**Kick-off: floor-mounted four-axis SCARA robot arm**

Our dealers sell to builders of assembly lines for battery packs and small gearboxes. Their parts now outweigh our light robots, and customers lift them by hand. We need a SCARA arm for 20 kg, gripper included. Volume is 800 a year.

**Work**
- Reach 1000 mm, working in to 350 mm or closer, over at least 270° round the base. Stroke 180 mm.
- Every 5 s, over two shifts: a 90° swing at full reach with 20 kg in 1 s, and back empty in 1 s. Each full stroke takes 0.4 s. Half a turn of a load of 0.4 kg m² takes 0.6 s.
- 10 m/s at the tool on light moves.
- 250 N downward press force.
- Repeatability ±0.05 mm in the plane.

**Fit**
- Four M12 bolts on a 200 mm square. Plan room at the base is 300 x 300 mm, before the customer's plugs.
- Nothing higher than 900 mm above the mounting face.
- Existing grippers clamp on a 25 mm h7 shaft with an 18 mm through hole, and need 25 mm of free length.
- Our existing cabinet supplies 200 V servo power and control.
- The outer arm offers 15-pin and 9-pin sockets, two 6 mm and two 4 mm air lines. Between base and outer arm no line may hang outside the arms, where it catches on guards.

**Safety and service**
- ISO 10218-1; IP20, dry factory.
- The load must not drop when power fails.
- Axis positions survive four weeks switched off, and 30 minutes of service on whatever keeps them.
- At most 60 kg, for the dealers' lifting carts.

**Our limits**
We machine metal and assemble robots. The toolroom can prove at most eight new sets of forming tools before launch. Fitters have no hoist at the bench, so no sub-assembly may exceed 25 kg.

The designer's answer:

## What the cycle asks of each axis

A 90° swing in 1 s, half speeding up and half slowing down, needs 4 × 1.57 / 1² = 6.3 rad/s². The load adds 20 kg × 1² = 20 kg m² about the shoulder. I estimate 14 for the arms and 4 for the motor's rotor, seen through the gear. That makes 38 loaded and 18 empty.

| Axis | Needed | Drive gives, rated / peak |
|---|---|---|
| Shoulder | 38 × 6.3 = 239 N m; 118 N m rms over 5 s | 140 / 395 N m |
| Elbow, holding during the swing | about 70 N m, of which the load is 20 × 6.3 × 0.4 = 50 | 105 / 210 N m |
| Lift | 20.9 kg × (9.8 + 4.5) = 300 N, plus about 100 N for turning parts | 540 / 1600 N |
| Roll | 0.4 × 35 rad/s² = 14 N m; at most 7 N m rms | 9 / 24 N m |

The worst tilt on the shoulder comes from a fault. If the tool snags and the lift pulls with its full 1600 N at 1 m, the arms' own weight adds 187 N m, which makes 1790 N m.

## Layout, and what loses

| Choice | Taken | Alternative | Why it loses |
|---|---|---|---|
| Arm lengths | 600 + 400 mm, folding to 307 mm | 700 + 300 | Folds only to 455 mm at the same 152.5° |
| | | 500 + 500 | Load inertia at the elbow is 5.0 kg m² against 3.2 |
| Joint drive | Hollow motor and gear on the joint's axis, lines through the middle | Solid motor of the same Ø105 beside the passage | Reaches 17 + 105 = 122 mm from the axis against 52.5, and adds a belt's stretch |
| Reduction | 50:1 | 80:1 | At the gear's 4000 rpm limit the tool reaches 7.3 m/s |
| Lift and roll | One hollow shaft with screw and spline grooves, moved by two nuts that turn in place | Roll motor riding on the shaft | Its 167 mm stack takes the height from 796 to 963 mm |

## One joint cartridge, used twice

Shoulder and elbow share one drive, upside down at the shoulder; the motors (750 and 600 W) and the steel rings round the bearings differ. A size 40 strain wave gear is rated at 178 N m and 523 peak, above either motor's output. At 470 and 475°/s the wave generators turn at 3920 and 3960 rpm, and the tool reaches 8.2 × 1.0 + 8.3 × 0.4 = 11.5 m/s.

An 80 × 120 × 16 crossed roller bearing carries the arm. Eight M8 screws clamp its inner ring with 150 kN. On the 85 mm mean contact diameter the clamp opens at 150 kN × 0.085 / 4 = 3190 N m. Each clamp has a 0.5 mm gap, so it bears on the bearing and not on its neighbour. The gear bolts straight to the solid steel hub that clamps the bearing.

A steel guard tube stands still relative to the arm while the motor turns round it. It keeps the lines off the rotor and gives the grease seal a hard track.

## A beam that is twisted, and one that is not

With the elbow at 90°, the load twists the first arm with 196 N × 0.4 m = 78 N m. A closed box with 10 mm decks and 6 mm sides lets the tool sink about 0.1 mm from this. With one deck left off, the same walls would have about a hundredth of the torsion constant. The section is constant, so the arm is an extrusion, with both decks faced flat and parallel.

The load hangs in line with the second arm, so its weight does not twist it. That arm can be an open casting, with a tub for the drives above and a belt tunnel below.

## Shaft, belts and brakes

A 16 mm belt at 2:1 turns the screw nut, which has a 25 mm lead. A 10:1 gearhead and a 25 mm belt, 20 to 42 teeth, turn the spline nut at 21:1. Turning the spline nut alone would also lift the shaft, so the lift motor follows the roll.

A 205 N weight puts 205 × 0.025 / 2π = 0.8 N m on both nuts. Either could let the shaft run down, so both motors have brakes.

At the bottom of the stroke 249 mm of shaft hang below the spline nut. A mid-swing side force of about 230 N at its tip bends the plain 25/18 mm section by 0.4 mm, and more with its grooves or a load centred lower. With the shaft raised only 69 mm hang free, and this bending falls to about a fiftieth. Loads should be carried raised.

## Stops that back up the controller

At shoulder and elbow a bolt head for each direction meets a polyurethane pad, then a steel lip that holds the drive's peak torque. A full-speed runaway carries ½ × 38 × 8.2² = 1280 J, which these stops cannot absorb. The controller's safety-rated limits have to keep the range. Whether the existing cabinet has them isn't shown; if not, the stops must be made to absorb this. Collars on the shaft meet bumpers 2 mm past the stroke.

## Pieces at 800 a year

| Pieces | Material | Process | What it asks of the shape |
|---|---|---|---|
| Base, second arm | A356 | Sand cast, milled | Draft, and openings that let the core out |
| First arm | 6063-T6 | Extruded, milled | Constant section with screw ports |
| Upper and lower cover, end caps, joint covers | ABS | Injection moulded | 2 to 3 mm walls, draft |
| Bearing rings, pivots, hubs | C45 | Turned | Round parts; on the rings, bearing seat and spigot in one chucking |
| Gear housings, motor adapters, nut bracket | 6061-T6 | Turned | Round parts, drilled from their faces |
| Pulleys | 6061-T6 | Turned from toothed bar | Constant tooth form |
| Guard tubes | C45 | Sawn tube, hardened, ground | Plain tube |
| Stop blocks | C45 | Milled | Flat bar |
| Plates, panel, cable supports | DC01, S235, 5052 | Laser cut, some bent | 1.5 to 5 mm sheet |
| Bumpers, stop pads | Polyurethane | Cut from tube and strip | Plain lengths |
| Grip rings, shaft collars | C45 | Turned | Round parts; the collars are slit |
| Guard sleeves | Acetal | Turned | Flared mouth for the lines |
| Relay board | FR4 | Etched, soldered | Flat board |

A solid metal core could not be drawn out of the base: its neck blocks the way up, and the thick wall round the front opening the way down. Sand can be shaken out. Two patterns, one extrusion die and four moulds make seven tool sets, because both end caps are alike and so are both joint covers.

Servos, gear sets, bearings, the ball screw spline with its nuts, gearhead, belts, seals and connectors are bought.

## Lines through both joints

The lines that go on from the base form a Ø24 mm bundle, which passes 27.5 mm sleeves at the ends of the guard tubes. Ties before and after each joint spread the twist. The shoulder's 152° over 520 mm is 292° a metre, in cable made for 360.

A lithium cell on the relay board keeps the turn counts at 0.1 mA. The shoulder's encoder is wired straight to the base's receptacle, and its line from the cell isn't in the model yet. During a cell change a capacitor takes over for 0.33 F × 0.7 V / 0.1 mA = 2300 s.

## Building and servicing it

1. Build both cartridges. Tighten each gear's sixteen screws while its motor turns slowly, so that the gear centres itself.
2. Lower one into the base and bolt on the first arm. Push the other up into the second arm.
3. Fit the spindle with the lift belt already on it, then the roll and lift drives.
4. Join the arms, thread the lines one by one, tie them and close the covers.

The hood's lines come off at the user panel's window. The cell and the small drives are under it.

## Check against the brief

| Target | Verdict |
|---|---|
| Reach 1000 mm, in to 350, 270° | Met: 1000, 307, 304° |
| Stroke 180 mm, press 250 N | Met: 180 mm, 540 N rated |
| 5 s cycle with 20 kg | Drive torques met by calculation; settling to be tested; life of gears, spindle and belts over two shifts to be worked out |
| Half turn of 0.4 kg m² in 0.6 s | Torque met; tuning to be tested, as the load's inertia far exceeds the small motor's; if it fails, a larger motor or higher ratio must go in |
| 10 m/s | 11.5 by gearing; run-up within the joints' range to be tested |
| ±0.05 mm | To be tested |
| M12 on 200 mm; 300 mm square | Met: about 236 × 258 mm with fittings |
| Height 900 mm | Met: 796, shaft fully up |
| Gripper shaft | Sizes met: 25 h7, 18 bore, 28 mm free; grip over the spline grooves, which run to the tip, to be tested |
| 200 V servo supply | Voltage met by all four motors; the cabinet's amplifiers to be checked against their encoders and currents, up to 12.5 A peak |
| Sockets and air lines; none outside the arms | Met: 15 and 9 pins, two 6 mm and two 4 mm lines, all led through the hollow joints; twist life to be tested |
| ISO 10218-1 | To be assessed with the controller |
| IP20 | To be tested |
| Load held without power | Brakes on both motors, acting through the belts; holding to be tested |
| Positions kept | Four weeks met by calculation, at 67 of the cell's 1200 mAh, except at the shoulder, which needs its backup line; the capacitor's 38 minutes to be tested, as one 20% under its rating gives only 31 before leakage, so a larger one is needed |
| 60 kg | About 50 estimated; to be weighed |
| Eight tool sets | Met: seven |
| Sub-assemblies 25 kg | Heaviest one lifted is the second arm with its drives, about 22 estimated; to be weighed |

Weak spots, the first still open:
- The shoulder bearing's estimated static safety is only about 1.1 in the snag case. The controller must cap the lift's force, of which the cycle needs about 400 N, or the bearing must grow.
- The wave generators run within 3% of their speed limit at full speed.
- Six long screws must come out of the nut stack to change the lift belt.

design.py (build123d, millimetres) builds the pieces and their assembly, and ends with product, the parts list, where each made piece names the folder of its shop programs. Its other words: bodies: what moves as one, the first standing still; joins: how the copies of a body hold; joints: a tree, each at 0 in the pose drawn; stops: copies that meet at the end of a range; couples: gears, screws, belts and cables; cables: drawn only; order: each copy with the way it comes from, and how far; show: about six seconds of the product at work; stands: false if it is held, hung or bolted down; mounted: what a wall, door or bench holds; carries: the load of its use; yearly: how many are made in a year; spec: the ratings, loads, sizes and flows of such a product; drives: what moves each axis; tools: tool points with their payload; unit: two parts of one bought reducer or screw. Part 1 of 4:

FILE: design.py
"""Four-axis SCARA robot: 1000 mm reach, 20 kg payload, 180 mm stroke, floor mounted."""
import functools
import math
from collections import namedtuple

from build123d import *


# ---- Axes
ARM1, ARM2 = 600, 400
SHOULDER_LIMIT, ELBOW_LIMIT, ROLL_LIMIT = 152, 152.5, 360
SHOULDER_POSE = -90  # from the front of the base
STROKE, RISE = 180, 40
OVERTRAVEL = 2  # the controller keeps to the stroke, and each collar meets its bumper this far past it
LIFT_LOW, LIFT_HIGH = RISE - STROKE - OVERTRAVEL, RISE + OVERTRAVEL
GEAR_RATIO, GEARHEAD_RATIO, LEAD = 50, 10, 25
ARM1_Z, ARM1_H = 364, 80
ELBOW_GAP = 25
ARM1_TOP = ARM1_Z + ARM1_H
ARM2_Z = ARM1_TOP + ELBOW_GAP

# ---- Threads: pitch, tap drill, clearance hole, counterbore, head diameter, key
Metric = namedtuple("Metric", "pitch core clear counterbore head key")
M = {3: Metric(0.5, 2.5, 3.4, 6.5, 5.5, 2.5), 4: Metric(0.7, 3.3, 4.5, 8, 7, 3), 5: Metric(0.8, 4.2, 5.5, 10, 8.5, 4), 6: Metric(1, 5, 6.6, 11, 10, 5),
     8: Metric(1.25, 6.8, 9, 14, 13, 6), 10: Metric(1.5, 8.5, 10.5, 18, 16, 8), 12: Metric(1.75, 10.2, 13.5, 20, 18, 10)}
LEAD_IN = 0.5
DOWEL_D, DOWEL_L, DOWEL_HOLE, DOWEL_TIGHT = 5, 12, 7, 4.98  # a dowel is pressed into the steel piece, and slides into its mate
FIT, WIDE_FIT = 0.04, 0.1  # a spigot is this much under its bore, and one of 120 or more this much
GEAR_FIT = 0.02  # and one that centres a strain wave gear or its motor this much: it is gauged to h6, and its bore to H7
UP, DOWN = (Align.CENTER, Align.CENTER, Align.MIN), (Align.CENTER, Align.CENTER, Align.MAX)


def polar(r, angle):
    return r * math.cos(math.radians(angle)), r * math.sin(math.radians(angle))


def bolt_circle(d, count, first=0):
    return [polar(d / 2, first + 360 * k / count) for k in range(count)]


def mirrored_circle(d, *angles):
    return [polar(d / 2, a) for b in angles for a in (b, 180 - b, 180 + b, -b)]


def grid(dx, dy, x=0, y=0):
    return [(x + i * dx / 2, y + j * dy / 2) for i, j in ((1, 1), (-1, 1), (-1, -1), (1, -1))]


def both_sides(*points):
    return [(x, side * y) for x, y in points for side in (1, -1)]


def tan(angle):
    return math.tan(math.radians(angle))


# ---- Base
FOOT, FOOT_R, FOOT_EDGE, FOOT_CROWN, FOOT_ROUND, FOOT_FILLET = 236, 14, 17, 23, 3, 8
FLOOR_BOLTS, SEAT_H, SEAT_R = grid(200, 200), 15, 15  # four M12 on a 200 square
FLOOR_BOLT_L, FLOOR_WASHER_T = 30, 2.5
FOOT_DOWELS, FOOT_DOWEL_D = [(-70, -100), (70, -100)], 6
NOTCH_W, NOTCH_H = 20, 6
BOTTOM_D, BOTTOM_T, BOTTOM_SCREWS = 208, 1.5, bolt_circle(196, 4, 45)  # bottom cover, sunk as deep as the notch
COLUMN_D, COLUMN_H = 190, 326
COLUMN_WALL, COLUMN_RIM, COLUMN_BORE = 7, 20, 148
CAST_DRAFT, CAST_FILLET = 1, 2
HATCH, HATCH_Z, HATCH_T, HATCH_Y, HATCH_SCREWS = 86, 116, 1.5, 84, grid(76, 76)
HATCH_WINDOW, HATCH_WALL = 62, 9
BOX_W, BOX_H, BOX_Y, BOX_WINDOW = 112, 196, 120, (84, 140)  # connector box at the back
PLATE_W, PLATE_H, PLATE_T, PLATE_Z = 106, 162, 2, 110
PLATE_SCREWS = grid(95, 151) + [(-47.5, 0), (47.5, 0)]

# ---- First arm
BEAM_W, BEAM_CROWN, BEAM_R = 136, 130, 10
BEAM_DECK, BEAM_SIDE, PORT_R = 10, 6, 7  # walls and screw ports
DECK_STOCK = (104, 1)  # a land on each deck of the extrusion, which is faced off so that both joint seats are flat and parallel
BEAM_TAIL, BEAM_NOSE = 80, 76  # past the shoulder and the elbow
CAP_H, CAP_R, CAP_SCREWS = 7.5, 4, grid(110, 58)
LID_L, LID_W, LID_H, LID_R, LID_SEAT, LID_SCREWS = 132, 104, 7.5, 4, 4, grid(119, 91)
OPENING = (116, 84, 20)  # under each joint cover
SHELL, SHELL_DRAFT, ROOT_R = 2.5, 2, 1  # small mouldings

# ---- Second arm; its origin lies on the elbow axis, in its underside
ARM2_H, ARM2_R, ARM2_HEEL, ARM2_HIP, ARM2_EDGE = 77, 50, 48, 35, 2
ARM2_WALL, ARM2_FLOOR, BULKHEAD_X, BOSS_D = 5, 12, -151, 12
TUNNEL_R, TUNNEL_X, DECK_LOW, DECK_TOP, NOSE_PAD = 40, -162, 22, 29, 37  # belt tunnel and deck
COVER_R, COVER_HEEL, COVER_DRAFT, COVER_EDGE, COVER_CROWN, COVER_BLEND = 49, 44, 2.5, 10, 600, 1.5
COVER_WALL = 3
COVER_LINE = [(-453, 92), (-441, 116), (-424, 133), (-376, 165), (-340, 186), (-280, 217), (-230, 237), (-162, 258), (-110, 268), (-60, 272), (0, 271),
              (33, 267), (58, 253), (76, 231), (87, 200), (92, 170)]
COVER_SCREWS, FLUTE_R, FLUTE_FLARE, FLUTE_LEAN, FLUTE_BLEND, LEDGE = both_sides((-348, 45), (-89, 65)), 6, 32, 2.8, 7, 2.5
TURRET_D, TURRET_H, TURRET_STEP, TURRET_WALL = 47, 180, 14, 2
FLUTE_EDGE, LAMP_EDGE, RIM_R = 3, 2.5, 1  # rounds: where a flute meets the roof, on the lamp boss, and on turret, panel pad and nozzle
LAMP_X, LAMP_H, LAMP_BOSS, LAMP_THREAD, LAMP_HOLE = -243, 236, 36, 16, 16.5
PAD_X, PAD_H, PAD_TILT, PAD_L, PAD_W, PAD_WINDOW = -173, 258.5, 9.5, 105, 86, (75, 70)
SHUT_OFF = 4  # the window's edge leans so far from the pull, where cavity and core shut on each other
PANEL_T, PANEL_SCREWS = 1.5, grid(87, 68)
INSERT_D, INSERT_L, INSERT_BOSS = 5, 6, 8.5  # heat-set, so that the user panel comes off from outside
TRAY_R, TRAY_X, TRAY_H, WEDGE_R, WEDGE_X, WEDGE_H, NOZZLE_D, NOZZLE_H, NOZZLE_BORE = 42.5, -158, 15, 35, -240, 25, 55, 40, 40
TRAY_SCREWS, TRAY_CORNER, WEDGE_EDGE, LUG_R, LUG_H, LUG_SEAT = both_sides((-ARM2, 42.5), (-267, 53)) + [(-155, 0)], 14, 2.5, 6.2, 11, 3

# ---- Joint drive, the same at shoulder and elbow. Its z runs from the first arm's face toward the motor.
# Pivot, gear and motor are hollow and lie on one axis; the harness passes straight through them in a guard tube.
# A turned piece is its outside and its inside, each a row of (diameter, from, to), and the radius of each corner (diameter, z) that is round.
Turned = namedtuple("Turned", "outside inside rounds", defaults=[{}])
Ring = namedtuple("Ring", "bore outside low high")
ORing = namedtuple("ORing", "bore cord width depth")  # and its groove
ROLLER, ROLLER_SHOULDERS = Ring(80, 120, 22, 38), (90, 111)  # crossed roller bearing RB8016, on h5 and in H7
SEAL, TUBE_SEAL = Ring(90, 110, 12, 19), Ring(32, 42, 83, 87)  # lip seals on the pivot's neck and on the guard tube
PIVOT_D, PIVOT_T, FLANGE_Z = 136, 11, 12
PIVOT_PILOT, PILOT_H, PIVOT_END = 80, 3, 25
RING_STEP_D, RING_Z, RING_FOOT = 148, 16, ARM1_Z - COLUMN_H
ELBOW_D, ELBOW_FLATS = 166, 144
RING_END, ELBOW_BORE, RELIEF, MOUTH_R = 47, 140, 1.5, 1.5  # each shoulder is relieved, to touch one bearing ring only; the seat's mouth is rounded for an O-ring
# The bearing's inner ring is clamped between the pivot flange and the inner clamp with 150 kN, its outer ring between the steel ring's lip and the gear housing with 128 kN.
# Either stays shut up to a tilting moment of 3100 N m, and grips 640 N m of torque before its dowel bears. The lift's peak force puts 1790 N m on the shoulder.
CLAMP_GAP = 0.5  # each clamp bears on its bearing ring alone, which may be 0.15 under its width
CLAMP_T, INNER_HEADS, OUTER_HEADS = 8, 8.5, 5.5
CUP_Z, CUP_D, CUP_FLOOR, CUP_BOSS, CUP_BORE, SPLINE = 55, 102, 4, 64, 32, Ring(103.4, 135, 89, 106)  # size 40 strain wave set
HOUSING_D, HOUSING_BORE = ELBOW_BORE - 0.5, CUP_D + 4  # the cup flexes out by 0.8 a side in it, which leaves 1.2 for grease
# The wave generator floats on an Oldham coupling, and so centres itself in the cup: a slider has a tongue in the hub and, square to it, one in the cam.
COUPLING_D, HUB_D, FLOAT, TONGUE, TONGUE_PLAY = 72, 60, 0.3, (10, 2), 0.01  # FLOAT: a side; the tongues' width and height
SLIDER = Ring(HUB_D + 2 * FLOAT, COUPLING_D, TUBE_SEAL.high, SPLINE.low + 2)
WAVE = Ring(SLIDER.bore, CUP_D - 1.7, SLIDER.high, SPLINE.high - 1)
RETAINER = Ring(HUB_D, HUB_D + 6, WAVE.high - 2, WAVE.high)  # holds the cam on the hub
GRIP_T, GRIP_R = 7, 1.5  # the grip ring is no larger than the cup's boss, and its edge is rounded away from the diaphragm
MOTOR_Z, SKIRT_H, MOTOR_HEADS = 120, 4, 6.5
TUBE_BORE, TUBE_Z, TUBE_L, TUBE_TIGHT = 28, PIVOT_END, 190, 0.04
SLEEVE_D, SLEEVE_L, SLEEVE_RIM, SLEEVE_FLARE = 36, 10, (46, 4), 6
GEAR_O_RING, MOTOR_O_RING, NOSE_O_RING = ORing(HOUSING_BORE + 2, 1, 1.5, 0.75), ORing(95, 1.5, 2, 1.15), ORing(117, 1.5, 2, 1.15)
NOSE_GROOVE = ROLLER.high + 3  # round the housing's nose
ARM_BOLTS, ARM_DOWEL = mirrored_circle(100, 15, 42), [(-50, 0)]
OUTER_CLAMP_BOLTS, HOUSING_DOWEL = bolt_circle(130, 16, 11.25), [(65, 0)]
DOWEL_SLOT = (DOWEL_D + 1, DOWEL_D + GEAR_FIT)  # radial, in the gear housing: its nose alone centres it, and the dowel only clocks it
INNER_CLAMP_BOLTS, CLAMP_DOWEL, CLAMP_DOWEL_D = bolt_circle(62, 8), [polar(33, 22.5)], 8
RING_BOLTS, RING_DOWEL, RING_HEADS = mirrored_circle(170, 25, 68), [(85, 0)], 9
ELBOW_BOLTS, ELBOW_DOWEL, ELBOW_SEAT = mirrored_circle(154, 28, 50), [(77, 0)], 10
CUP_BOLTS, WAVE_BOLTS = bolt_circle(50, 8, 22.5), bolt_circle(52, 6)
SPLINE_BOLTS = bolt_circle(120, 16, 11.25)  # through adapter and circular spline into the housing
CLAMP_THREAD, CUP_THREAD, HOUSING_THREAD, SPLINE_THREAD = 12, 17, 12, 16  # tapped depths
CLAMP_Z, HOUSING_Z, GRIP_Z = PIVOT_END + CLAMP_GAP, RING_END + CLAMP_GAP, CUP_Z + CUP_FLOOR
PIVOT = Turned([(PIVOT_PILOT - FIT, -PILOT_H, 0), (PIVOT_D, 0, PIVOT_T), (ROLLER_SHOULDERS[0], PIVOT_T, ROLLER.low), (ROLLER.bore, ROLLER.low, PIVOT_END)],
               [(SLEEVE_D, -PILOT_H, SLEEVE_L - 2), (TUBE_BORE + 1, SLEEVE_L - 2, PIVOT_END)])
INNER_CLAMP = Turned([(ROLLER.bore, CLAMP_Z, ROLLER.high), (ROLLER_SHOULDERS[0], ROLLER.high, ROLLER.high + CLAMP_T), (CUP_BOSS, ROLLER.high + CLAMP_T, CUP_Z)], [(CUP_BORE, CLAMP_Z, CUP_Z)])
BEARING_SEAT = [(SEAL.outside, FLANGE_Z, SEAL.high), (SEAL.outside - 4, SEAL.high, ROLLER.low - RELIEF), (ROLLER_SHOULDERS[1], ROLLER.low - RELIEF, ROLLER.low), (ROLLER.outside, ROLLER.low, RING_END)]
MOUTH = {(ROLLER.outside, RING_END): MOUTH_R}
SHOULDER_RING = Turned([(RING_STEP_D, FLANGE_Z, RING_Z), (COLUMN_D, RING_Z, RING_FOOT), (COLUMN_BORE - WIDE_FIT, RING_FOOT, RING_END)], BEARING_SEAT, MOUTH)
ELBOW_FLANGE = Turned([(ELBOW_D, FLANGE_Z, ELBOW_GAP), (ELBOW_BORE - WIDE_FIT, ELBOW_GAP, RING_END)], BEARING_SEAT, MOUTH)
HOUSING = Turned([(ROLLER.outside - GEAR_FIT, ROLLER.high, HOUSING_Z), (HOUSING_D, HOUSING_Z, SPLINE.low + SKIRT_H)],
                 [(ROLLER_SHOULDERS[1], ROLLER.high, ROLLER.high + RELIEF), (HOUSING_BORE, ROLLER.high + RELIEF, SPLINE.low), (SPLINE.outside, SPLINE.low, SPLINE.low + SKIRT_H)],
                 {(HOUSING_BORE, SPLINE.low): 0})
COUPLING_HUB = Turned([(COUPLING_D, TUBE_SEAL.low, SLIDER.low), (HUB_D, SLIDER.low, RETAINER.low), (RETAINER.outside, RETAINER.low, RETAINER.high)],
                      [(TUBE_SEAL.outside, TUBE_SEAL.low, TUBE_SEAL.high), (TUBE_SEAL.outside - 4, TUBE_SEAL.high, SPLINE.low), (TUBE_SEAL.outside, SPLINE.low, WAVE.high)])
GRIP_RING = Turned([(CUP_BOSS, 0, GRIP_T)], [(CUP_BORE + 0.2, 0, GRIP_T)], {(CUP_BOSS, 0): GRIP_R})
# The tube is pressed through the inner clamp onto the pivot flange, centres the flexspline and carries the inner seal's lip.
GUARD_TUBE = Turned([(CUP_BORE + TUBE_TIGHT, TUBE_Z, CUP_Z - 1), (CUP_BORE, CUP_Z - 1, TUBE_Z + TUBE_L)], [(TUBE_BORE, TUBE_Z, TUBE_Z + TUBE_L)])
# A flared sleeve at each end of it stands still against the harness's bend, and keeps the harness off the steel.
SLEEVE = Turned([(SLEEVE_D + 0.1, -SLEEVE_L, 0), (SLEEVE_RIM[0], 0, SLEEVE_RIM[1])], [(TUBE_BORE - 0.5, -SLEEVE_L, SLEEVE_RIM[1])], {(TUBE_BORE - 0.5, SLEEVE_RIM[1]): SLEEVE_FLARE})
# End stops. A bolt's head meets a pad, which takes up a run at teaching speed (1 J) in a third of its thickness, and then the block's steel lip, which holds the drive's peak torque.
# They back up the controller's limits, and are no safeguard at working speed: there the controller's safety-rated limits keep the range, or a narrower one.
Stop = namedtuple("Stop", "radius length height bolt bolt_radius pad_radius limit")
SHOULDER_STOP, ELBOW_STOP = Stop(85, 20, 15, 10, 85, 84.5, SHOULDER_LIMIT), Stop(80, 21, 11, 8, 75.5, 77, ELBOW_LIMIT)
STOP_SPAN, STOP_CORNER, OVERRUN = 13.5, 1, 1  # the lip's ends lie on radii this far to each side; the bolt heads meet the pads one degree past the range
STOP_SCREWS, STOP_HEADS, STOP_DOWEL, STOP_DOWEL_D, STOP_DOWEL_L = both_sides((3.5, 8)), 6.5, [(-4.5, 0)], 8, 20  # the dowel takes the blow
STOP_PAD_L, STOP_PAD_T = 14, 8  # polyurethane of 90 Shore A, like the lift's bumpers
STOP_LIP, STOP_STROKE = 3, 3  # each pad is shut in between the lip and the arm, and stands out by its stroke
SPARE_STOPS = both_sides(*[polar(SHOULDER_STOP.bolt_radius, angle) for angle in (90, 135)])  # tapped, so that the bolts can follow a narrower range in the controller

# ---- Servo motors: flange face at z = 0, shaft toward -z. Sockets: (direction, height on the encoder) for power, then signal.
# The joints' motors are round, with a hollow flanged shaft and the face of IEC B14 (C105); the others have the usual faces of 40 and 60 mm servos.
Servo = namedtuple("Servo", "frame pilot circle screw flange stator brake encoder cap sockets")
Shaft = namedtuple("Shaft", "d key shoulder length")
Plug = namedtuple("Plug", "thread pitch barrel length")
SHOULDER_SERVO = Servo(105, 70, 85, 6, 16, 84, 0, 22, 76, ((35, 11), (-35, 11)))  # its plugs lie behind the access plate
ELBOW_SERVO = SHOULDER_SERVO._replace(sockets=((140, 11), (220, 11)))
LIFT_SERVO = Servo(60, 50, 70, 4, 7, 66, 28, 24, 50, ((35, 12), (-35, 12)))
ROLL_SERVO = Servo(40, 30, 46, 4, 5, 55, 24, 32, 36, ((0, 16), (-90, 22)))
LIFT_SHAFT, ROLL_SHAFT, GEARHEAD_SHAFT = Shaft(14, 5, 5.5, 24), Shaft(8, 3, 4, 25), Shaft(14, 5, 13.5, 41)
HOLLOW_D, HOLLOW_BORE, ROTOR_D, MOTOR_L = 45, CUP_BORE + 2, 62, SHOULDER_SERVO.stator + SHOULDER_SERVO.encoder
PLUG_SIZES = (Plug(16, 0.75, 18, 18), Plug(12, 1, 14, 14))  # power and signal; neither goes into the other's socket
GEARHEAD_L, SOCKET_OUT, PLUG_THREAD, PLUG_NOSE, PLUG_KEY = 56, 3, 6, 3, 1.5
ADAPTER_FLOOR = SPLINE.high + 3
ADAPTER = Turned([(HOUSING_D, SPLINE.high - SKIRT_H, MOTOR_Z)],
                 [(SPLINE.outside, SPLINE.high - SKIRT_H, SPLINE.high), (HOUSING_BORE, SPLINE.high, ADAPTER_FLOOR), (SHOULDER_SERVO.pilot, ADAPTER_FLOOR, MOTOR_Z)],
                 {(HOUSING_BORE, SPLINE.high): 0})

# ---- Ball screw spline and belts; heights are those of the second arm
SHAFT_D, SHAFT_BORE, SHAFT_L, SHAFT_TIP = 25, 18, 412, -125
GROOVE_R, GROOVE_DEPTH, SPLINE_ANGLES, HELIX_FROM, HELIX_TURNS = 2, 1.2, [a + b for a in (30, 150, 270) for b in (-17, 17)], 141, 11
COLLAR_D, COLLAR_SLIT, TOOL_END = 38, 1.5, 28
# Each collar is clamped, and backed by a wire ring DIN 7993 A25, which it shuts into the shaft's groove
WIRE_D, WIRE_SEAT = 2, 4
Collar = namedtuple("Collar", "height size radius seat screws ring")
LOWER_COLLAR, UPPER_COLLAR = Collar(13, 3, 15.6, 4.5, (7.5,), "below"), Collar(17, 3, 15.6, 4.5, (3.8, 10.4), "above")
WIRE_RINGS = (TOOL_END + WIRE_SEAT - WIRE_D / 2, SHAFT_L - WIRE_SEAT + WIRE_D / 2)
BUMPER_WALL, BUMPER_L, BUMPER_NOSE, NOSE_L = 5, 21, 29, 6  # 15 mm stand free, of which a fall of the full load takes 8
Nut = namedtuple("Nut", "d low high body flange size screws")
NUT_BODY, NUT_FLANGE, NUT_BOLTS = 66, 86, bolt_circle(75, 6)
SPLINE_NUT = Nut(52, -16, 55, (DECK_LOW, 53), (NOSE_PAD, NOSE_PAD + 7), 5, bolt_circle(44, 6))
SCREW_NUT = Nut(48, 62, 107, (78, 106), (90, 97), 6, bolt_circle(38, 6))
BRACKET = Turned([(NUT_FLANGE - 0.5, SPLINE_NUT.flange[1], SCREW_NUT.flange[0])], [(NUT_BODY, SPLINE_NUT.flange[1], SCREW_NUT.flange[0])])
BRACKET_GATE = (150, SHAFT_D + 1)  # direction and width of the gap by which it passes over the shaft
BELT_SLOTS = (24.8, 8, 56)  # one for each run of the lift belt: to the side, width, floor; every screw keeps its pillar
BELT_PITCH, BELT_BACK, BELT_TOOTH, PITCH_LINE = 5, 1.5, (2.5, 1.2), 0.61  # AT5 to ISO 17396; the tooth's width at its tip, and its height
BELT_GROOVE, FLANK = (BELT_TOOTH[0], 1.1), 25  # the pulleys' zero-backlash groove, which the tooth fills: its width at the floor, and its depth
Belt = namedtuple("Belt", "length width low small large")
LIFT_BELT, ROLL_BELT = Belt(390, 16, 58, 18, 36), Belt(545, 25, -5, 20, 42)
FLANGE_D, FLANGE_T, SHAFT_CAP_T, PULLEY_WEB = 37, 1.5, 2, 5
KEY_GRIP = 0.04  # the roll pulley's keyway is the tight end of 5 P9 (DIN 6885), so that the reversing torque finds no play at the key
MOTOR_PLATE, MOTOR_PLATE_T, PLATE_SLOTS, SLOT_PLAY, ROLL_PAD = (66, 92), 5, grid(40, 78), 5, 31


def pitch_radius(teeth):
    return teeth * BELT_PITCH / (2 * math.pi)


def tip_d(teeth):
    return round(2 * (pitch_radius(teeth) - PITCH_LINE), 2)


def centres(belt):
    free, step = belt.length - (belt.small + belt.large) * BELT_PITCH / 2, pitch_radius(belt.large) - pitch_radius(belt.small)
    return round((free + math.sqrt(free * free - 8 * step * step)) / 4, 1)


LIFT_X, ROLL_X = -ARM2 + centres(LIFT_BELT), -ARM2 + centres(ROLL_BELT)
SCREW_WEB, SPLINE_WEB = SCREW_NUT.low - PULLEY_WEB / 2, SPLINE_NUT.low - PULLEY_WEB  # the faces that the pulleys' screws bear on
SCREW_PULLEY = Turned([(tip_d(LIFT_BELT.large), LIFT_BELT.low - 1, LIFT_BELT.low + LIFT_BELT.width + 2)],
                      [(SCREW_NUT.d + 1.5, LIFT_BELT.low - 1, SCREW_WEB), (SHAFT_D + 1, SCREW_WEB, SCREW_NUT.low), (SCREW_NUT.d, SCREW_NUT.low, LIFT_BELT.low + LIFT_BELT.width + 2)])
SPLINE_PULLEY = Turned([(BUMPER_NOSE, SPLINE_WEB - NOSE_L, SPLINE_WEB), (58, SPLINE_WEB, ROLL_BELT.low - 1), (tip_d(ROLL_BELT.large), ROLL_BELT.low - 1, ROLL_BELT.low + ROLL_BELT.width + 1)],
                       [(SHAFT_D + 1, SPLINE_WEB - NOSE_L, SPLINE_NUT.low), (SPLINE_NUT.d, SPLINE_NUT.low, ROLL_BELT.low + ROLL_BELT.width + 1)])
LIFT_PULLEY, ROLL_PULLEY = [Turned([(tip_d(belt.small), 0, belt.width + 2)], [(LIFT_SHAFT.d, 0, belt.width + 2)]) for belt in (LIFT_BELT, ROLL_BELT)]
NOSE_BORE, DECK_HOLE = NUT_FLANGE + 2, 48

# ---- Electrics
SHEET_T, BEND_R = 1.5, 1.5
TIE_X, TIE_FEET, TIE_SPAN, TIE_H, TIE_SLOTS, TIE_SLOT = 52, 28.5, 43.5, 18, 12.6, (5.5, 2)
TIE_REACH, TIE_EDGE = 88, 6  # from a tie plate's screws to its tie, and on to its end
BRIDGE_Y, BRIDGE_SEAT, BRIDGE_H, BRIDGE_W, BRIDGE_SPAN, BRIDGE_FEET, BRIDGE_END = 48, 11, 13, 16, 116, 81, 86  # the base's tie sits on a bridge across the open foot
BRIDGE_POCKET, BRIDGE_POCKETS = (30, BRIDGE_W + 2, 5), [(side * (BRIDGE_END - 12), -BRIDGE_Y) for side in (1, -1)]  # for its feet, seen from below
BRIDGE_SCREWS = [(side * BRIDGE_FEET, -BRIDGE_Y) for side in (1, -1)]
BUNDLE_D, BUNDLE_X, BUNDLE_R = 24, -114, 44  # the harness, where it comes down in the second arm, and its bends
SHELF_X, SHELF_W, SHELF_TAB, SHELF_TIE = -166, 126, (40, 97), 89
SHELF_SCREWS = both_sides((-135, 57))
BOARD_AT, BOARD_SIZE, BOARD_T, BOARD_HOLES, STANDOFF_D, STANDOFF_L = (-136, -15), (58, 70), 1.6, grid(49, 61), 4.2, 8
HEADERS = {"trunk": (-2, 24), "elbow": (13, -7), "roll": (-13, -7), "lift": (-13, -19), "lamp": (6, -19), "button": (18, -19)}
CELL_AT, CELL_D, CELL_L, CELL_HOLDER, CELL_PINS = (0, 9), 14.5, 25, (34.5, 16, 11.5), 30
STORE_AT, STORE_D, STORE_T, STORE_PINS = (12, -28.5), 11.5, 5, 5  # the backup capacitor, an upright coin
JUNCTION_AT, JUNCTION, JUNCTION_SCREWS, EARTH_AT = (-136, 36), (42, 22, 20), [(-25, 0), (25, 0)], (-159, 54)
LAMP_PLUG_AT = (-190, 0, 216)  # on the lamp's own lead, under the panel's window
ARM_EARTH, PANEL_EARTH = (-TIE_X, TIE_FEET), (27, 20)
Dsub = namedtuple("Dsub", "length shell screws")
DSUB_9, DSUB_15 = Dsub(31, 19.5, 25), Dsub(39, 27.8, 33.3)  # D-sub shells E and A
BULKHEAD, RECEPTACLE = 12, 25  # M12 x 1 and M25 x 1.5
PANEL_AIR_6, PANEL_AIR_4, PANEL_DSUBS, PANEL_BUTTON = [(-13, -26), (-28, 26)], [(6, -26), (-16, 9)], [(-29, -15), (8, 12)], (26, -18)
PLATE_AIR_6, PLATE_AIR_4, PLATE_DSUBS = [(-10, 33), (10, 33)], [(-10, 52), (10, 52)], [(-21, 10), (18, 10)]
PLATE_POWER, PLATE_SIGNAL, PLATE_EARTH = (20, -26), (-20, -26), (20, -60)


def post(d, low, high, at=((0, 0),), mode=Mode.ADD):
    with Locations(*[(x, y, low) for x, y in at]):
        Cylinder(d / 2, high - low, align=UP, mode=mode)


def bore(d, low, high, at=((0, 0),)):
    post(d, low, high, at, Mode.SUBTRACT)


def taper(d, low, high, angle, at=((0, 0),), mode=Mode.ADD):
    """A drafted boss or core: d across at low, narrowing upward by the angle."""
    with Locations(*[(x, y, low) for x, y in at]):
        Cone(d / 2, d / 2 - (high - low) * tan(angle), high - low, align=UP, mode=mode)


def drilled(face, points, d, depth):
    """Holes into a face, whose z points out of the metal."""
    with Locations(face), Locations(*points):
        Cylinder(d / 2, depth, align=DOWN, mode=Mode.SUBTRACT)


def pilot_depth(size, depth):
    return depth + 2 * M[size].pitch


def tapped(face, points, size, depth, through=False):
    drilled(face, points, size, depth)
    if not through:
        drilled(face, points, M[size].core, pilot_depth(size, depth))


def doweled(face, points, d=DOWEL_D):
    drilled(face, points, d, DOWEL_HOLE)
    drilled(face, points, round(d - 0.2, 1), DOWEL_HOLE + 1)


def countersunk(face, points, size, depth):
    drilled(face, points, M[size].clear, depth)
    with Locations(face), Locations(*points):
        Cone(size / 2, 1.12 * size, 0.62 * size, align=DOWN, mode=Mode.SUBTRACT)


def lead_in(face, d, points=((0, 0),)):
    with Locations(face), Locations(*points):
        Cone(d / 2 - LEAD_IN, d / 2 + LEAD_IN, 2 * LEAD_IN, align=DOWN, mode=Mode.SUBTRACT)


def o_ring_groove(face, ring):
    with BuildSketch(face) as groove:
        Circle(ring.bore / 2 + ring.width)
        Circle(ring.bore / 2, mode=Mode.SUBTRACT)
    extrude(groove.sketch, -ring.depth, mode=Mode.SUBTRACT)


def counterbored(face, points, size, head, depth):
    drilled(face, points, M[size].clear, depth)
    drilled(face, points, M[size].counterbore, head)


def top(z):
    return Plane.XY.offset(z)


def under(z):
    """The face that looks down at z: x stays, y turns round."""
    return Plane((0, 0, z), x_dir=(1, 0, 0), z_dir=(0, 0, -1))


def slab(length, width, r, plane=Plane.XY, x=0, y=0):
    with BuildSketch(plane) as sketch:
        with Locations((x, y)):
            RectangleRounded(length, width, r)
    return sketch.sketch


def contour(rows, way, rounds={}):
    """The (radius, z) line of an outside (way 1) or inside (way -1), with a lead-in at each corner that stands out; rounds gives the size of those that differ."""
    line = []
    for k, (d, low, high) in enumerate(rows):
        for z, beside, along in ((low, k - 1, 1), (high, k + 1, -1)):
            step = way * (d - rows[beside][0]) / 2 if 0 <= beside < len(rows) else d
            edge = rounds.get((d, z), LEAD_IN if d and step > 2 * LEAD_IN else 0)
            line += [(d / 2 - way * edge, z), (d / 2, z + along * edge)][::along] if edge else [(d / 2, z)]
    return line


def half_section(piece):
    sharp = dict.fromkeys(piece.rounds, 0)
    with BuildSketch(Plane.XZ) as section:
        Polygon(*contour(piece.outside, 1, sharp), *contour(piece.inside, -1, sharp)[::-1], align=None)
        for (d, z), r in piece.rounds.items():
            if r:
                fillet(section.vertices().sort_by_distance((d / 2, z))[0], r)
    return section.sketch


def turned(piece):
    revolve(half_section(piece), Axis.Z)


# ======== Base
HATCH_FACE = Plane((0, -HATCH_Y, HATCH_Z), x_dir=(1, 0, 0), z_dir=(0, -1, 0))
PLATE_FACE = Plane((0, BOX_Y, PLATE_Z), x_dir=(-1, 0, 0), z_dir=(0, 1, 0))
COLUMN_FACE = Plane((0, 0, COLUMN_H), x_dir=(0, -1, 0), z_dir=(0, 0, 1))


def foot_outline(z):
    """Its sides lean in from the parting, which runs through the column's axis."""
    half = FOOT / 2
    edge = half - half * tan(CAST_DRAFT)
    with BuildSketch(top(z)) as outline:
        Polygon((half, 0), (edge, half), (-edge, half), (-half, 0), (-edge, -half), (edge, -half), align=None)
        fillet([v for v in outline.vertices() if abs(v.Y) > 1], FOOT_R)
    return outline.sketch


def base_body(stock=0):
    """The outside as cast, with stock on the faces that are milled."""
    half = FOOT / 2
    with BuildPart() as body:
        extrude(foot_outline(-stock), FOOT_CROWN + stock + 1)
        with BuildSketch(Plane.YZ):
            with BuildLine():
                ThreePointArc((-half - 1, FOOT_EDGE), (0, FOOT_CROWN), (half + 1, FOOT_EDGE))
                Polyline((half + 1, FOOT_EDGE), (half + 1, -stock - 1), (-half - 1, -stock - 1), (-half - 1, FOOT_EDGE))
            make_face()
        extrude(amount=FOOT, both=True, mode=Mode.INTERSECT)
        fillet(body.faces().sort_by(Axis.Z)[-1].edges(), FOOT_ROUND)
        post(COLUMN_D, 1, COLUMN_H + stock)
        fillet([e for e in body.edges() if abs(math.hypot((e @ 0.3).X, (e @ 0.3).Y) - COLUMN_D / 2) < 0.1 and 5 < e.bounding_box().max.Z < 30], FOOT_FILLET)
        back = Plane((0, 60, (BOX_H + 2) / 2), x_dir=(-1, 0, 0), z_dir=(0, 1, 0))
        extrude(slab(BOX_W + 2, BOX_H - 2, 6, back), BOX_Y + min(stock, 1.5) - 60, taper=CAST_DRAFT)
    return body.part


def base_room(past=1):
    """The sand core: open at both ends and through both windows."""
    inner = COLUMN_D / 2 - COLUMN_WALL
    neck = COLUMN_BORE / 2 - 2.5
    with BuildPart() as room:
        with BuildSketch(Plane.XZ) as section:
            Polygon((0, -past), (inner, -past), (inner, COLUMN_H - COLUMN_RIM - 8), (neck + 4, COLUMN_H - COLUMN_RIM), (neck, COLUMN_H - COLUMN_RIM + 4),
                    (neck, COLUMN_H + past), (0, COLUMN_H + past), align=None)
            fillet(section.vertices().group_by(Axis.X)[-1].sort_by(Axis.Y)[-1], 5)
        revolve(axis=Axis.Z)
        extrude(slab(HATCH + 16, HATCH + 16, 10, HATCH_FACE.offset(-HATCH_WALL)), 30, mode=Mode.SUBTRACT)
        extrude(slab(HATCH_WINDOW, HATCH_WINDOW, 8, HATCH_FACE.offset(-20)), 31 + past, taper=CAST_DRAFT)
        extrude(slab(BOX_WINDOW[0] + 2, BOX_WINDOW[1] + 2, 8, PLATE_FACE.offset(-55)), 55 + past, taper=CAST_DRAFT)
    return room.part


def bolt_seats(z):
    with BuildSketch(top(z)) as seats:
        with Locations(*[(x + math.copysign(FOOT / 8 - SEAT_R, x), y + math.copysign(FOOT / 8 - SEAT_R, y)) for x, y in FLOOR_BOLTS]):
            RectangleRounded(FOOT / 4, FOOT / 4, SEAT_R)
    return seats.sketch


def make_base():
    with BuildPart() as base:
        add(base_body())
        add(base_room(), mode=Mode.SUBTRACT)
        extrude(bolt_seats(SEAT_H), FOOT_CROWN, mode=Mode.SUBTRACT)
        bore(M[12].clear, 0, SEAT_H, FLOOR_BOLTS)
        bore(FOOT_DOWEL_D, 0, FOOT_CROWN, FOOT_DOWELS)
        Box(FOOT + 2, NOTCH_W, NOTCH_H, align=UP, mode=Mode.SUBTRACT)
        bore(BOTTOM_D + 2, 0, NOTCH_H)
        tapped(under(NOTCH_H), BOTTOM_SCREWS, 4, 8)
        for x, y in BRIDGE_POCKETS:
            extrude(slab(*BRIDGE_POCKET, under(BRIDGE_SEAT), x, y), BRIDGE_SEAT, mode=Mode.SUBTRACT)
        tapped(under(BRIDGE_SEAT), BRIDGE_SCREWS, 4, 8)
        with Locations(HATCH_FACE):
            Box(COLUMN_D, HATCH + 2, 15, align=UP, mode=Mode.SUBTRACT)
        tapped(HATCH_FACE, HATCH_SCREWS, 4, HATCH_WALL, through=True)
        tapped(PLATE_FACE, PLATE_SCREWS, 4, 10)
        bore(COLUMN_BORE, COLUMN_H - COLUMN_RIM - 2, COLUMN_H)  # H7, for the shoulder ring's spigot
        lead_in(COLUMN_FACE, COLUMN_BORE)
        tapped(COLUMN_FACE, RING_BOLTS, 8, 15)
        doweled(COLUMN_FACE, RING_DOWEL)
    return base.part


def make_access_plate():
    with BuildPart() as plate:
        extrude(slab(HATCH, HATCH, 2), HATCH_T)
        bore(M[4].clear, 0, HATCH_T, HATCH_SCREWS)
    return plate.part


def make_bottom_cover():
    with BuildPart() as cover:
        post(BOTTOM_D, 0, BOTTOM_T)
        bore(M[4].clear, 0, BOTTOM_T, BOTTOM_SCREWS)
    return cover.part


# ======== First arm; its origin lies on the shoulder axis, in its underside
BEAM_ENDS = [Plane((BEAM_TAIL, 0, ARM1_H / 2), x_dir=(0, 1, 0), z_dir=(1, 0, 0)), Plane((-ARM1 - BEAM_NOSE, 0, ARM1_H / 2), x_dir=(0, -1, 0), z_dir=(-1, 0, 0))]
BEAM_SEATS = [Plane((0, 0, 0), x_dir=(-1, 0, 0), z_dir=(0, 0, -1)), Plane((-ARM1, 0, ARM1_H), x_dir=(1, 0, 0), z_dir=(0, 0, 1))]
BEAM_LIDS = [seat.offset(-ARM1_H).reverse() for seat in BEAM_SEATS]


def beam_outline(deck=0, side=0, r=BEAM_R):
    with BuildSketch() as outline:
        Rectangle(BEAM_W + 2, ARM1_H - 2 * deck)
        for way in (1, -1):
            with Locations(Location((way * (BEAM_W / 2 - BEAM_CROWN), 0, 0), (0, 0, 90))):
                Circle(BEAM_CROWN - side, mode=Mode.INTERSECT)
        if r:
            fillet(outline.vertices(), r)
    return outline.sketch


def beam_section(extruded=False):
    with BuildSketch() as hollow:
        add(beam_outline(BEAM_DECK, BEAM_SIDE, 0))
        with Locations(*CAP_SCREWS):
            Circle(PORT_R, mode=Mode.SUBTRACT)
        fillet([v for v in hollow.vertices() if min(math.dist((v.X, v.Y), p) for p in CAP_SCREWS) < PORT_R + 0.1], 3)
    with BuildSketch() as section:
        add(beam_outline())
        if extruded:
            RectangleRounded(DECK_STOCK[0], ARM1_H + 2 * DECK_STOCK[1], DECK_STOCK[1] / 2)
        add(hollow.sketch, mode=Mode.SUBTRACT)
    return section.sketch


def on_stop(stop, points):
    return [(stop.radius + x, y) for x, y in points]


def make_first_arm():
    with BuildPart() as arm:
        extrude(BEAM_ENDS[1] * beam_section(), -(BEAM_TAIL + ARM1 + BEAM_NOSE))
        for end in BEAM_ENDS:
            tapped(end, CAP_SCREWS, 4, 11)
        # Each joint bolts to one deck; the opening in the other lets the driver and the harness in.
        for seat, lid, stop in zip(BEAM_SEATS, BEAM_LIDS, (SHOULDER_STOP, ELBOW_STOP)):
            drilled(seat, [(0, 0)], PIVOT_PILOT, BEAM_DECK)  # H7
            lead_in(seat, PIVOT_PILOT)
            drilled(seat, ARM_BOLTS, M[8].clear, BEAM_DECK)
            drilled(seat, ARM_DOWEL, DOWEL_D, BEAM_DECK)
            tapped(seat, both_sides((TIE_X, TIE_FEET)), 4, BEAM_DECK, through=True)
            tapped(seat, on_stop(stop, STOP_SCREWS), 6, BEAM_DECK, through=True)
            drilled(seat, on_stop(stop, STOP_DOWEL), STOP_DOWEL_D, BEAM_DECK)
            extrude(slab(*OPENING, lid), -BEAM_DECK, mode=Mode.SUBTRACT)
            tapped(lid, LID_SCREWS, 4, BEAM_DECK + 3, through=True)
        tapped(BEAM_SEATS[0], [ARM_EARTH], 4, BEAM_DECK, through=True)
    return arm.part


def end_cap_solids():
    """Outside, room and screw holes."""
    with BuildPart() as body:
        extrude(beam_outline(), CAP_H, taper=SHELL_DRAFT)
        fillet(body.edges().group_by(Axis.Z)[-1], CAP_R)
    with BuildPart() as room:
        extrude(top(-1) * beam_outline(SHELL, SHELL, BEAM_R - SHELL), CAP_H - SHELL + 1, taper=SHELL_DRAFT)
        fillet(room.edges().group_by(Axis.Z)[-1], CAP_R - SHELL)
        taper(8, 0, CAP_H, -SHELL_DRAFT, CAP_SCREWS, Mode.SUBTRACT)
        fillet([e for w in room.faces().sort_by(Axis.Z)[-1].inner_wires() for e in w.edges()], ROOT_R)
    with BuildPart() as holes:
        taper(M[4].clear, -0.5, CAP_H + 1, -1, CAP_SCREWS)
    return body.part, room.part, holes.part


def moulding(body, room, holes):
    with BuildPart() as shell:
        add(body)
        add(room, mode=Mode.SUBTRACT)
        add(holes, mode=Mode.SUBTRACT)
    return shell.part


def make_end_cap():
    return moulding(*end_cap_solids())


def lid_corners(r, z):
    with BuildSketch(top(z)) as corners:
        with Locations(*[(x + math.copysign(15 - r, x), y + math.copysign(15 - r, y)) for x, y in LID_SCREWS]):
            RectangleRounded(30, 30, r)
    return corners.sketch


def joint_cover_solids():
    with BuildPart() as body:
        extrude(slab(LID_L, LID_W, 6.5), LID_H, taper=SHELL_DRAFT)
        fillet(body.edges().group_by(Axis.Z)[-1], LID_R)
        extrude(lid_corners(4.8, LID_SEAT), LID_H, taper=-SHELL_DRAFT, mode=Mode.SUBTRACT)
    with BuildPart() as room:
        extrude(slab(LID_L - 2 * SHELL, LID_W - 2 * SHELL, 4, top(-1)), LID_H - SHELL + 1, taper=SHELL_DRAFT)
        extrude(lid_corners(4.8 + SHELL - 0.7, 0), LID_H, taper=-SHELL_DRAFT, mode=Mode.SUBTRACT)
        fillet(room.edges().group_by(Axis.Z)[-1], LID_R - SHELL)
    with BuildPart() as holes:
        taper(M[4].clear, -0.5, LID_H, -1, LID_SCREWS)
    return body.part, room.part, holes.part


def make_joint_cover():
    return moulding(*joint_cover_solids())


# ======== Second arm
def arm2_outline(r, z, heel=ARM2_HEEL):
    """The plan: all that lies within r of the triangle from the shaft to the two rear corners."""
    with BuildSketch(top(z)) as outline:
        Polygon((-ARM2, 0), (heel, -ARM2_HIP), (heel, ARM2_HIP), align=None)
        offset(amount=r)
    return outline.sketch


def front_outline(r, z, end, corner=12):
    """The same plan, ended at x = end."""
    with BuildSketch(top(z)) as outline:
        add(arm2_outline(r, 0))
        with Locations((end, 0)):
            Rectangle(ARM2, ARM2, align=(Align.MIN, Align.CENTER), mode=Mode.SUBTRACT)
        fillet(outline.vertices().group_by(Axis.X)[-1], corner)
    return outline.sketch


def second_arm_body(stock=0):
    with BuildPart() as body:
        extrude(arm2_outline(ARM2_R + stock * tan(CAST_DRAFT), ARM2_H + stock), -ARM2_H - 2 * stock, taper=CAST_DRAFT)
    return body.part


LIFT_SCREWS, ROLL_SCREWS = [[(x + at, y) for x, y in PLATE_SLOTS] for at in (LIFT_X, ROLL_X)]
NOSE_SCREWS = [(x - ARM2, y) for x, y in NUT_BOLTS]


def tub_plan(z, inset=0, start=-2 * ARM2):
    """The inside from x = start on, less a boss for each screw, which a rib ties to the side wall."""
    with BuildSketch(top(z)) as plan:
        add(arm2_outline(ARM2_R - ARM2_WALL - inset, 0, COVER_HEEL + 1))  # the rear wall is thicker, so that the upper cover stands on it
        with Locations(*[(x, y + math.copysign(20, y)) for x, y in COVER_SCREWS + SHELF_SCREWS + LIFT_SCREWS]):
            SlotCenterToCenter(40, BOSS_D + 2 * inset, rotation=90, mode=Mode.SUBTRACT)
        with Locations((start, 0)):
            Rectangle(ARM2, ARM2, align=(Align.MAX, Align.CENTER), mode=Mode.SUBTRACT)
        edges = plan.wire().order_edges()
        fillet([v for v in plan.vertices() for a, b in zip(edges, edges[1:] + edges[:1]) if (a @ 1 - Vector(v)).length < 0.01 and (a % 1).get_angle(b % 0) > 20], CAST_FILLET + 1 - inset / 3)
    return plan.sketch


def second_arm_rooms(stock=0):
    """The tub above, and the belt tunnel below the deck; stock is what the pads stand higher as cast."""
    high = ARM2_H + 4
    with BuildPart() as tub:
        extrude(tub_plan(high), DECK_TOP - high, taper=CAST_DRAFT)
        fillet(tub.edges().group_by(Axis.Z)[0], CAST_FILLET)
        with BuildPart() as well:
            extrude(tub_plan(DECK_TOP + 4, 1, BULKHEAD_X), ARM2_FLOOR - DECK_TOP - 4, taper=CAST_DRAFT)
            fillet(well.edges().group_by(Axis.Z)[0], CAST_FILLET)
        taper(NOSE_BORE + 12, DECK_TOP - 1, NOSE_PAD + 2, 10, [(-ARM2, 0)], Mode.SUBTRACT)
        taper(15, DECK_TOP - 1, ROLL_PAD + stock, 5, ROLL_SCREWS, Mode.SUBTRACT)
        extrude(slab(8, 140, 3, top(DECK_TOP - 1), -325), 22, taper=2, mode=Mode.SUBTRACT)  # cross rib under the lift belt
        fillet(tub.edges(Select.NEW), CAST_FILLET)
    with BuildPart() as tunnel:
        extrude(front_outline(TUNNEL_R, -4, TUNNEL_X), DECK_LOW + 4, taper=CAST_DRAFT)
        fillet(tunnel.edges().group_by(Axis.Z)[-1], 3)
        taper(10, -5, DECK_LOW + 1, -CAST_DRAFT, TRAY_SCREWS[:4], Mode.SUBTRACT)
    return tub.part, tunnel.part

def make_second_arm():
    nose = [(-ARM2, 0)]
    with BuildPart() as arm:
        add(second_arm_body())
        fillet(arm.edges().group_by(Axis.Z)[0], ARM2_EDGE)
        add(second_arm_rooms(), mode=Mode.SUBTRACT)
        bore(ELBOW_BORE, 0, ARM2_FLOOR + 3)  # H7
        lead_in(under(0), ELBOW_BORE)
        bore(M[6].clear, 0, ARM2_FLOOR, ELBOW_BOLTS)
        bore(12, ELBOW_SEAT, ARM2_FLOOR + 4, ELBOW_BOLTS)
        doweled(under(0), ELBOW_DOWEL)
        bore(NOSE_BORE, NOSE_PAD, ARM2_H, nose)
        bore(NUT_BODY, DECK_LOW - 1, NOSE_PAD, nose)  # H7
        lead_in(top(NOSE_PAD), NUT_BODY, nose)
        tapped(top(NOSE_PAD), NOSE_SCREWS, 5, 11.2)
        bore(DECK_HOLE, DECK_LOW - 1, DECK_TOP + 1, [(ROLL_X, 0)])
        tapped(top(ARM2_H), COVER_SCREWS + SHELF_SCREWS, 4, 12)
        tapped(top(ARM2_H), LIFT_SCREWS, 5, 12)
        tapped(top(ROLL_PAD), ROLL_SCREWS, 5, ROLL_PAD - DECK_LOW, through=True)
        tapped(under(0), TRAY_SCREWS, 4, 11)
    return arm.part


PAD_FACE = Plane((PAD_X, 0, PAD_H), x_dir=(1, 0, tan(PAD_TILT)), z_dir=(-tan(PAD_TILT), 0, 1))


def cover_roof(wall):
    """All that lies under the crowned top line, or one wall under it."""
    line = Edge.make_spline([Vector(x, z) for x, z in COVER_LINE])
    points = [Vector(p) + line.tangent_at(line.param_at_point(p)).rotate(Axis.Z, -90) * wall for p in COVER_LINE]
    with BuildPart() as roof:
        for y in (-100, 0, 100):
            with BuildSketch(Plane.XZ.shift_origin((0, 0, -y * y / (2 * COVER_CROWN))).offset(y)):
                with BuildLine():
                    Spline(*points)
                    Polyline(points[-1], (points[-1].X + 20, 50), (points[0].X - 15, 50), points[0])
                make_face()
        loft()
    return roof.part


def flute_outline(x, y, z, wall):
    """A round bottom about the screw, with flanks that flare out and blend into the side wall."""
    lean = math.atan2(ARM2_HIP, COVER_HEEL + ARM2)
    r = FLUTE_R + wall + (z - ARM2_H) * tan(FLUTE_LEAN)
    face = COVER_R - wall + 0.25 - abs(y) * math.cos(lean) + (x + ARM2) * math.sin(lean) - (z - ARM2_H) * tan(COVER_DRAFT)
    apex = -r / math.sin(math.radians(FLUTE_FLARE))
    mouth = (face - apex) * tan(FLUTE_FLARE)
    with BuildSketch(Plane((x, y, z)).rotated((0, 0, math.degrees(lean) if y > 0 else 180 - math.degrees(lean)))) as outline:
        Polygon((0, apex), (mouth, face), (mouth + 8, face), (mouth + 8, 30), (-mouth - 8, 30), (-mouth - 8, face), (-mouth, face), align=None)
        fillet(outline.vertices().sort_by(Axis.Y)[0], r)
        fillet([v for v in outline.vertices() if abs(abs(v.X) - mouth) < 0.01], FLUTE_BLEND - wall)
    return outline.sketch


@functools.cache
def cover_body(wall):
    """The upper cover's outside, or with a wall its room."""
    low = ARM2_H - bool(wall)
    with BuildPart() as body:
        extrude(arm2_outline(COVER_R - wall, low, COVER_HEEL), 220, taper=COVER_DRAFT)
        add(cover_roof(wall), mode=Mode.INTERSECT)
        fillet(max(body.faces(), key=lambda f: f.center().Z).edges(), COVER_EDGE - wall)
        for x, y in COVER_SCREWS:
            start = ARM2_H if wall else ARM2_H + LEDGE
            loft([flute_outline(x, y, z, wall) for z in (start, start + 200)], ruled=True, mode=Mode.SUBTRACT)
            fillet([e for e in body.edges(Select.NEW) if e.bounding_box().min.Z > start + 1], COVER_BLEND if wall else FLUTE_EDGE)
        # Turret round the shaft, lamp boss, and the pad of the user panel
        thin = min(wall, TURRET_WALL)  # the upper collar passes through it
        taper(TURRET_D + 4.4 - 2 * thin, 110, TURRET_H - TURRET_STEP - thin, 1.5, [(-ARM2, 0)])
        fillet(body.edges(Select.NEW), COVER_BLEND + wall)
        with BuildPart() as turret:
            taper(TURRET_D + 0.7 - 2 * thin, TURRET_H - TURRET_STEP - 4, TURRET_H, 1, [(-ARM2, 0)])
            if not wall:
                fillet(turret.faces().sort_by(Axis.Z)[-1].edges(), RIM_R)
        with BuildPart() as boss:
            taper(LAMP_BOSS + 3 - 2 * wall, LAMP_H - 30, LAMP_H - wall, 3, [(LAMP_X, 0)])
            fillet(boss.faces().sort_by(Axis.Z)[-1].edges(), COVER_BLEND if wall else LAMP_EDGE)
        fillet(body.edges(Select.NEW), COVER_BLEND + wall)
        extrude(slab(PAD_L + 5 - 2 * wall, PAD_W + 5 - 2 * wall, 9 - wall, top(PAD_H - 45), PAD_X), 60, taper=3)
        fillet(body.edges(Select.NEW), COVER_BLEND)
        extrude(slab(PAD_L + 12, PAD_W + 12, 1, PAD_FACE.offset(-wall)), 30, mode=Mode.SUBTRACT)
        fillet(body.faces().filter_by(PAD_FACE).edges(), COVER_BLEND if wall else RIM_R)
    return body.part


def upper_cover_solids():
    half = INSERT_L / 2 + 0.5
    bosses = [PAD_FACE.from_local_coords((*p, -half)) for p in PANEL_SCREWS]
    with BuildPart() as room:
        add(cover_body(COVER_WALL))
        for x, y, z in bosses:
            taper(INSERT_BOSS, z - half, z + half, -SHELL_DRAFT, [(x, y)], Mode.SUBTRACT)
    with BuildPart() as holes:
        for x, y, z in bosses:  # cored along the pull, and drilled square to the pad
            taper(INSERT_D - 1.6, z - half - 0.5, z + half + 1, -0.6, [(x, y)])
        taper(M[4].clear, ARM2_H - 0.5, ARM2_H + LEDGE + 1, -1, COVER_SCREWS)
        with BuildPart():
            extrude(slab(*PAD_WINDOW, 5, top(PAD_H - 15), PAD_X), 30, taper=-SHUT_OFF)
            split(bisect_by=PAD_FACE.offset(-COVER_WALL - 1), keep=Keep.TOP)
    return cover_body(0), room.part, holes.part


def make_upper_cover():
    with BuildPart() as cover:
        add(moulding(*upper_cover_solids()))
        drilled(PAD_FACE, PANEL_SCREWS, INSERT_D, INSERT_L + 2.5)
        drilled(top(LAMP_H), [(LAMP_X, 0)], LAMP_HOLE, COVER_WALL + 0.5)
    return cover.part


def lower_cover_body(wall):
    """Tray, wedge and nozzle; the rim lies in z = 0 and the cover hangs below it."""
    with BuildPart() as body:
        extrude(front_outline(TRAY_R - wall, bool(wall), TRAY_X - wall, TRAY_CORNER - wall), -(TRAY_H - wall + bool(wall)), taper=SHELL_DRAFT)
        fillet(body.edges().group_by(Axis.Z)[0], 3.5 - wall)
        with BuildPart() as wedge:
            extrude(front_outline(WEDGE_R + 0.5 - wall, -8, WEDGE_X + 12), -(WEDGE_H - wall - 8), taper=SHELL_DRAFT)
            knee = -ARM2 + NOZZLE_D / 2 + 2
            split(bisect_by=Plane((knee, 0, wall - WEDGE_H), z_dir=(TRAY_H - WEDGE_H, 0, WEDGE_X - knee)), keep=Keep.TOP)
            fillet([e for e in wedge.edges() if e.bounding_box().max.Z < 2 + wall - TRAY_H and abs(e.center().X - knee) > 1], wall / 2 if wall else WEDGE_EDGE)
        taper(NOZZLE_D - 2 * wall, wall - NOZZLE_H, -WEDGE_H + 5, -SHELL_DRAFT, [(-ARM2, 0)])
        fillet(body.edges(Select.NEW), ROOT_R)
        fillet(body.edges().group_by(Axis.Z)[0], wall / 2 if wall else RIM_R)
        if wall:
            taper(2 * LUG_R + 0.8, -TRAY_H, 0, SHELL_DRAFT, TRAY_SCREWS, Mode.SUBTRACT)
        else:
            taper(2 * LUG_R - 0.8, -LUG_H, 0, -SHELL_DRAFT, TRAY_SCREWS)
    return body.part


def lower_cover_solids():
    with BuildPart() as holes:
        taper(NOZZLE_BORE, -NOZZLE_H - 1, -NOZZLE_H + SHELL + 1, 1, [(-ARM2, 0)])
        taper(M[4].counterbore + 0.5, -TRAY_H - 1, -LUG_SEAT, 1, TRAY_SCREWS)
        taper(M[4].clear + 0.2, -LUG_SEAT - 1, 0.5, 1, TRAY_SCREWS)
    return lower_cover_body(0), lower_cover_body(SHELL), holes.part


def make_lower_cover():
    return moulding(*lower_cover_solids())


# ======== Joint drive
def stop_bolts(stop):
    """Two bolts whose heads meet the pads of the block on the first arm."""
    past = math.degrees(math.asin((STOP_STROKE + M[stop.bolt].head / 2) / stop.bolt_radius))
    return both_sides(polar(stop.bolt_radius, stop.limit + OVERRUN + STOP_SPAN + past))


def motor_screws(servo):
    return bolt_circle(servo.circle, 4, 45)


def make_pivot_flange():
    """Carries the first arm, and is drawn against the bearing's inner ring by screws into the inner clamp."""
    with BuildPart() as flange:
        turned(PIVOT)
        tapped(under(0), ARM_BOLTS, 8, PIVOT_T, through=True)
        drilled(under(0), ARM_DOWEL, DOWEL_TIGHT, PIVOT_T)
        counterbored(under(-PILOT_H), INNER_CLAMP_BOLTS, 8, INNER_HEADS, PILOT_H + PIVOT_END)
        doweled(top(PIVOT_END), CLAMP_DOWEL, CLAMP_DOWEL_D)
    return flange.part


def turned_round(points):
    """The same places, on a face that looks the other way."""
    return [(x, -y) for x, y in points]


def make_inner_clamp():
    """A solid hub, from the bearing's journal to the flexspline's seat."""
    with BuildPart() as clamp:
        turned(INNER_CLAMP)
        tapped(under(CLAMP_Z), INNER_CLAMP_BOLTS, 8, CLAMP_THREAD)
        doweled(under(CLAMP_Z), turned_round(CLAMP_DOWEL), CLAMP_DOWEL_D - 0.02)
        tapped(top(CUP_Z), CUP_BOLTS, 10, CUP_THREAD)
    return clamp.part


def drive_holes():
    counterbored(under(FLANGE_Z), OUTER_CLAMP_BOLTS, 5, OUTER_HEADS, RING_END - FLANGE_Z)
    doweled(top(RING_END), HOUSING_DOWEL, DOWEL_TIGHT)


def make_shoulder_ring():
    with BuildPart() as ring:
        turned(SHOULDER_RING)
        counterbored(under(RING_Z), RING_BOLTS, 8, RING_HEADS, RING_FOOT - RING_Z)
        tapped(under(RING_Z), stop_bolts(SHOULDER_STOP) + SPARE_STOPS, SHOULDER_STOP.bolt, RING_FOOT - RING_Z, through=True)
        doweled(top(RING_FOOT), RING_DOWEL, DOWEL_TIGHT)
        drive_holes()
    return ring.part


def make_elbow_flange():
    with BuildPart() as flange:
        turned(ELBOW_FLANGE)
        Box(ELBOW_D + 2, ELBOW_FLATS, 4 * RING_END, mode=Mode.INTERSECT)
        tapped(top(ELBOW_GAP), ELBOW_BOLTS, 6, ELBOW_GAP - FLANGE_Z, through=True)
        tapped(under(FLANGE_Z), stop_bolts(ELBOW_STOP), ELBOW_STOP.bolt, ELBOW_GAP - FLANGE_Z, through=True)
        doweled(top(ELBOW_GAP), ELBOW_DOWEL, DOWEL_TIGHT)
        drive_holes()
    return flange.part


def make_gear_housing():
    """Its nose goes into the bearing's own seat, and clamps the outer ring."""
    with BuildPart() as housing:
        turned(HOUSING)
        with BuildSketch(top(NOSE_GROOVE)):
            Circle(ROLLER.outside / 2)
            Circle(ROLLER.outside / 2 - NOSE_O_RING.depth, mode=Mode.SUBTRACT)
        extrude(amount=NOSE_O_RING.width, mode=Mode.SUBTRACT)
        tapped(under(HOUSING_Z), OUTER_CLAMP_BOLTS, 5, HOUSING_THREAD)
        with BuildSketch(under(HOUSING_Z)), Locations(*HOUSING_DOWEL):
            SlotOverall(*DOWEL_SLOT)
        extrude(amount=-DOWEL_HOLE, mode=Mode.SUBTRACT)
        tapped(top(SPLINE.low), SPLINE_BOLTS, 6, SPLINE_THREAD)
        o_ring_groove(top(SPLINE.low), GEAR_O_RING)
    return housing.part


def make_grip_ring():
    with BuildPart() as ring:
        turned(GRIP_RING)
        bore(M[10].clear, 0, GRIP_T, CUP_BOLTS)
    return ring.part


def make_motor_adapter():
    with BuildPart() as adapter:
        turned(ADAPTER)
        bore(M[6].clear, SPLINE.high, MOTOR_Z, SPLINE_BOLTS)
        counterbored(under(ADAPTER_FLOOR), motor_screws(SHOULDER_SERVO), 6, MOTOR_HEADS, MOTOR_Z - ADAPTER_FLOOR)
        o_ring_groove(under(SPLINE.high), GEAR_O_RING)
        o_ring_groove(top(MOTOR_Z), MOTOR_O_RING)
    return adapter.part


def make_guard_tube():
    with BuildPart() as tube:
        turned(GUARD_TUBE)
    return tube.part


def make_guard_sleeve():
    with BuildPart() as sleeve:
        turned(SLEEVE)
    return sleeve.part


def stop_outline(stop, rebate=0):
    ends = [(x, (stop.radius + x) * tan(STOP_SPAN) - rebate / math.cos(math.radians(STOP_SPAN))) for x in (stop.length / 2, -stop.length / 2)]
    with BuildSketch() as outline:
        Polygon(*ends, *[(x, -y) for x, y in ends[::-1]], align=None)
        fillet(outline.vertices(), STOP_CORNER)
    return outline.sketch


def stop_block(stop):
    with BuildPart() as block:
        extrude(stop_outline(stop, STOP_PAD_T - STOP_STROKE), stop.height - STOP_LIP)
        extrude(top(stop.height - STOP_LIP) * stop_outline(stop), STOP_LIP)
        counterbored(top(stop.height), STOP_SCREWS, 6, STOP_HEADS, stop.height)
        bore(STOP_DOWEL_D - 0.02, 0, stop.height, STOP_DOWEL)
    return block.part


def make_shoulder_stop():
    return stop_block(SHOULDER_STOP)


def make_elbow_stop():
    return stop_block(ELBOW_STOP)


def stop_pad(stop):
    with BuildPart() as pad:
        Box(STOP_PAD_L, STOP_PAD_T, stop.height - STOP_LIP, align=UP)
    return pad.part


def make_shoulder_stop_pad():
    return stop_pad(SHOULDER_STOP)


def make_elbow_stop_pad():
    return stop_pad(ELBOW_STOP)


def pad_places(stop):
    """In the rebates at the block's two ends."""
    return [Rot(0, 0, side * STOP_SPAN) * Pos(stop.pad_radius, side * (STOP_STROKE - STOP_PAD_T / 2)) for side in (1, -1)]
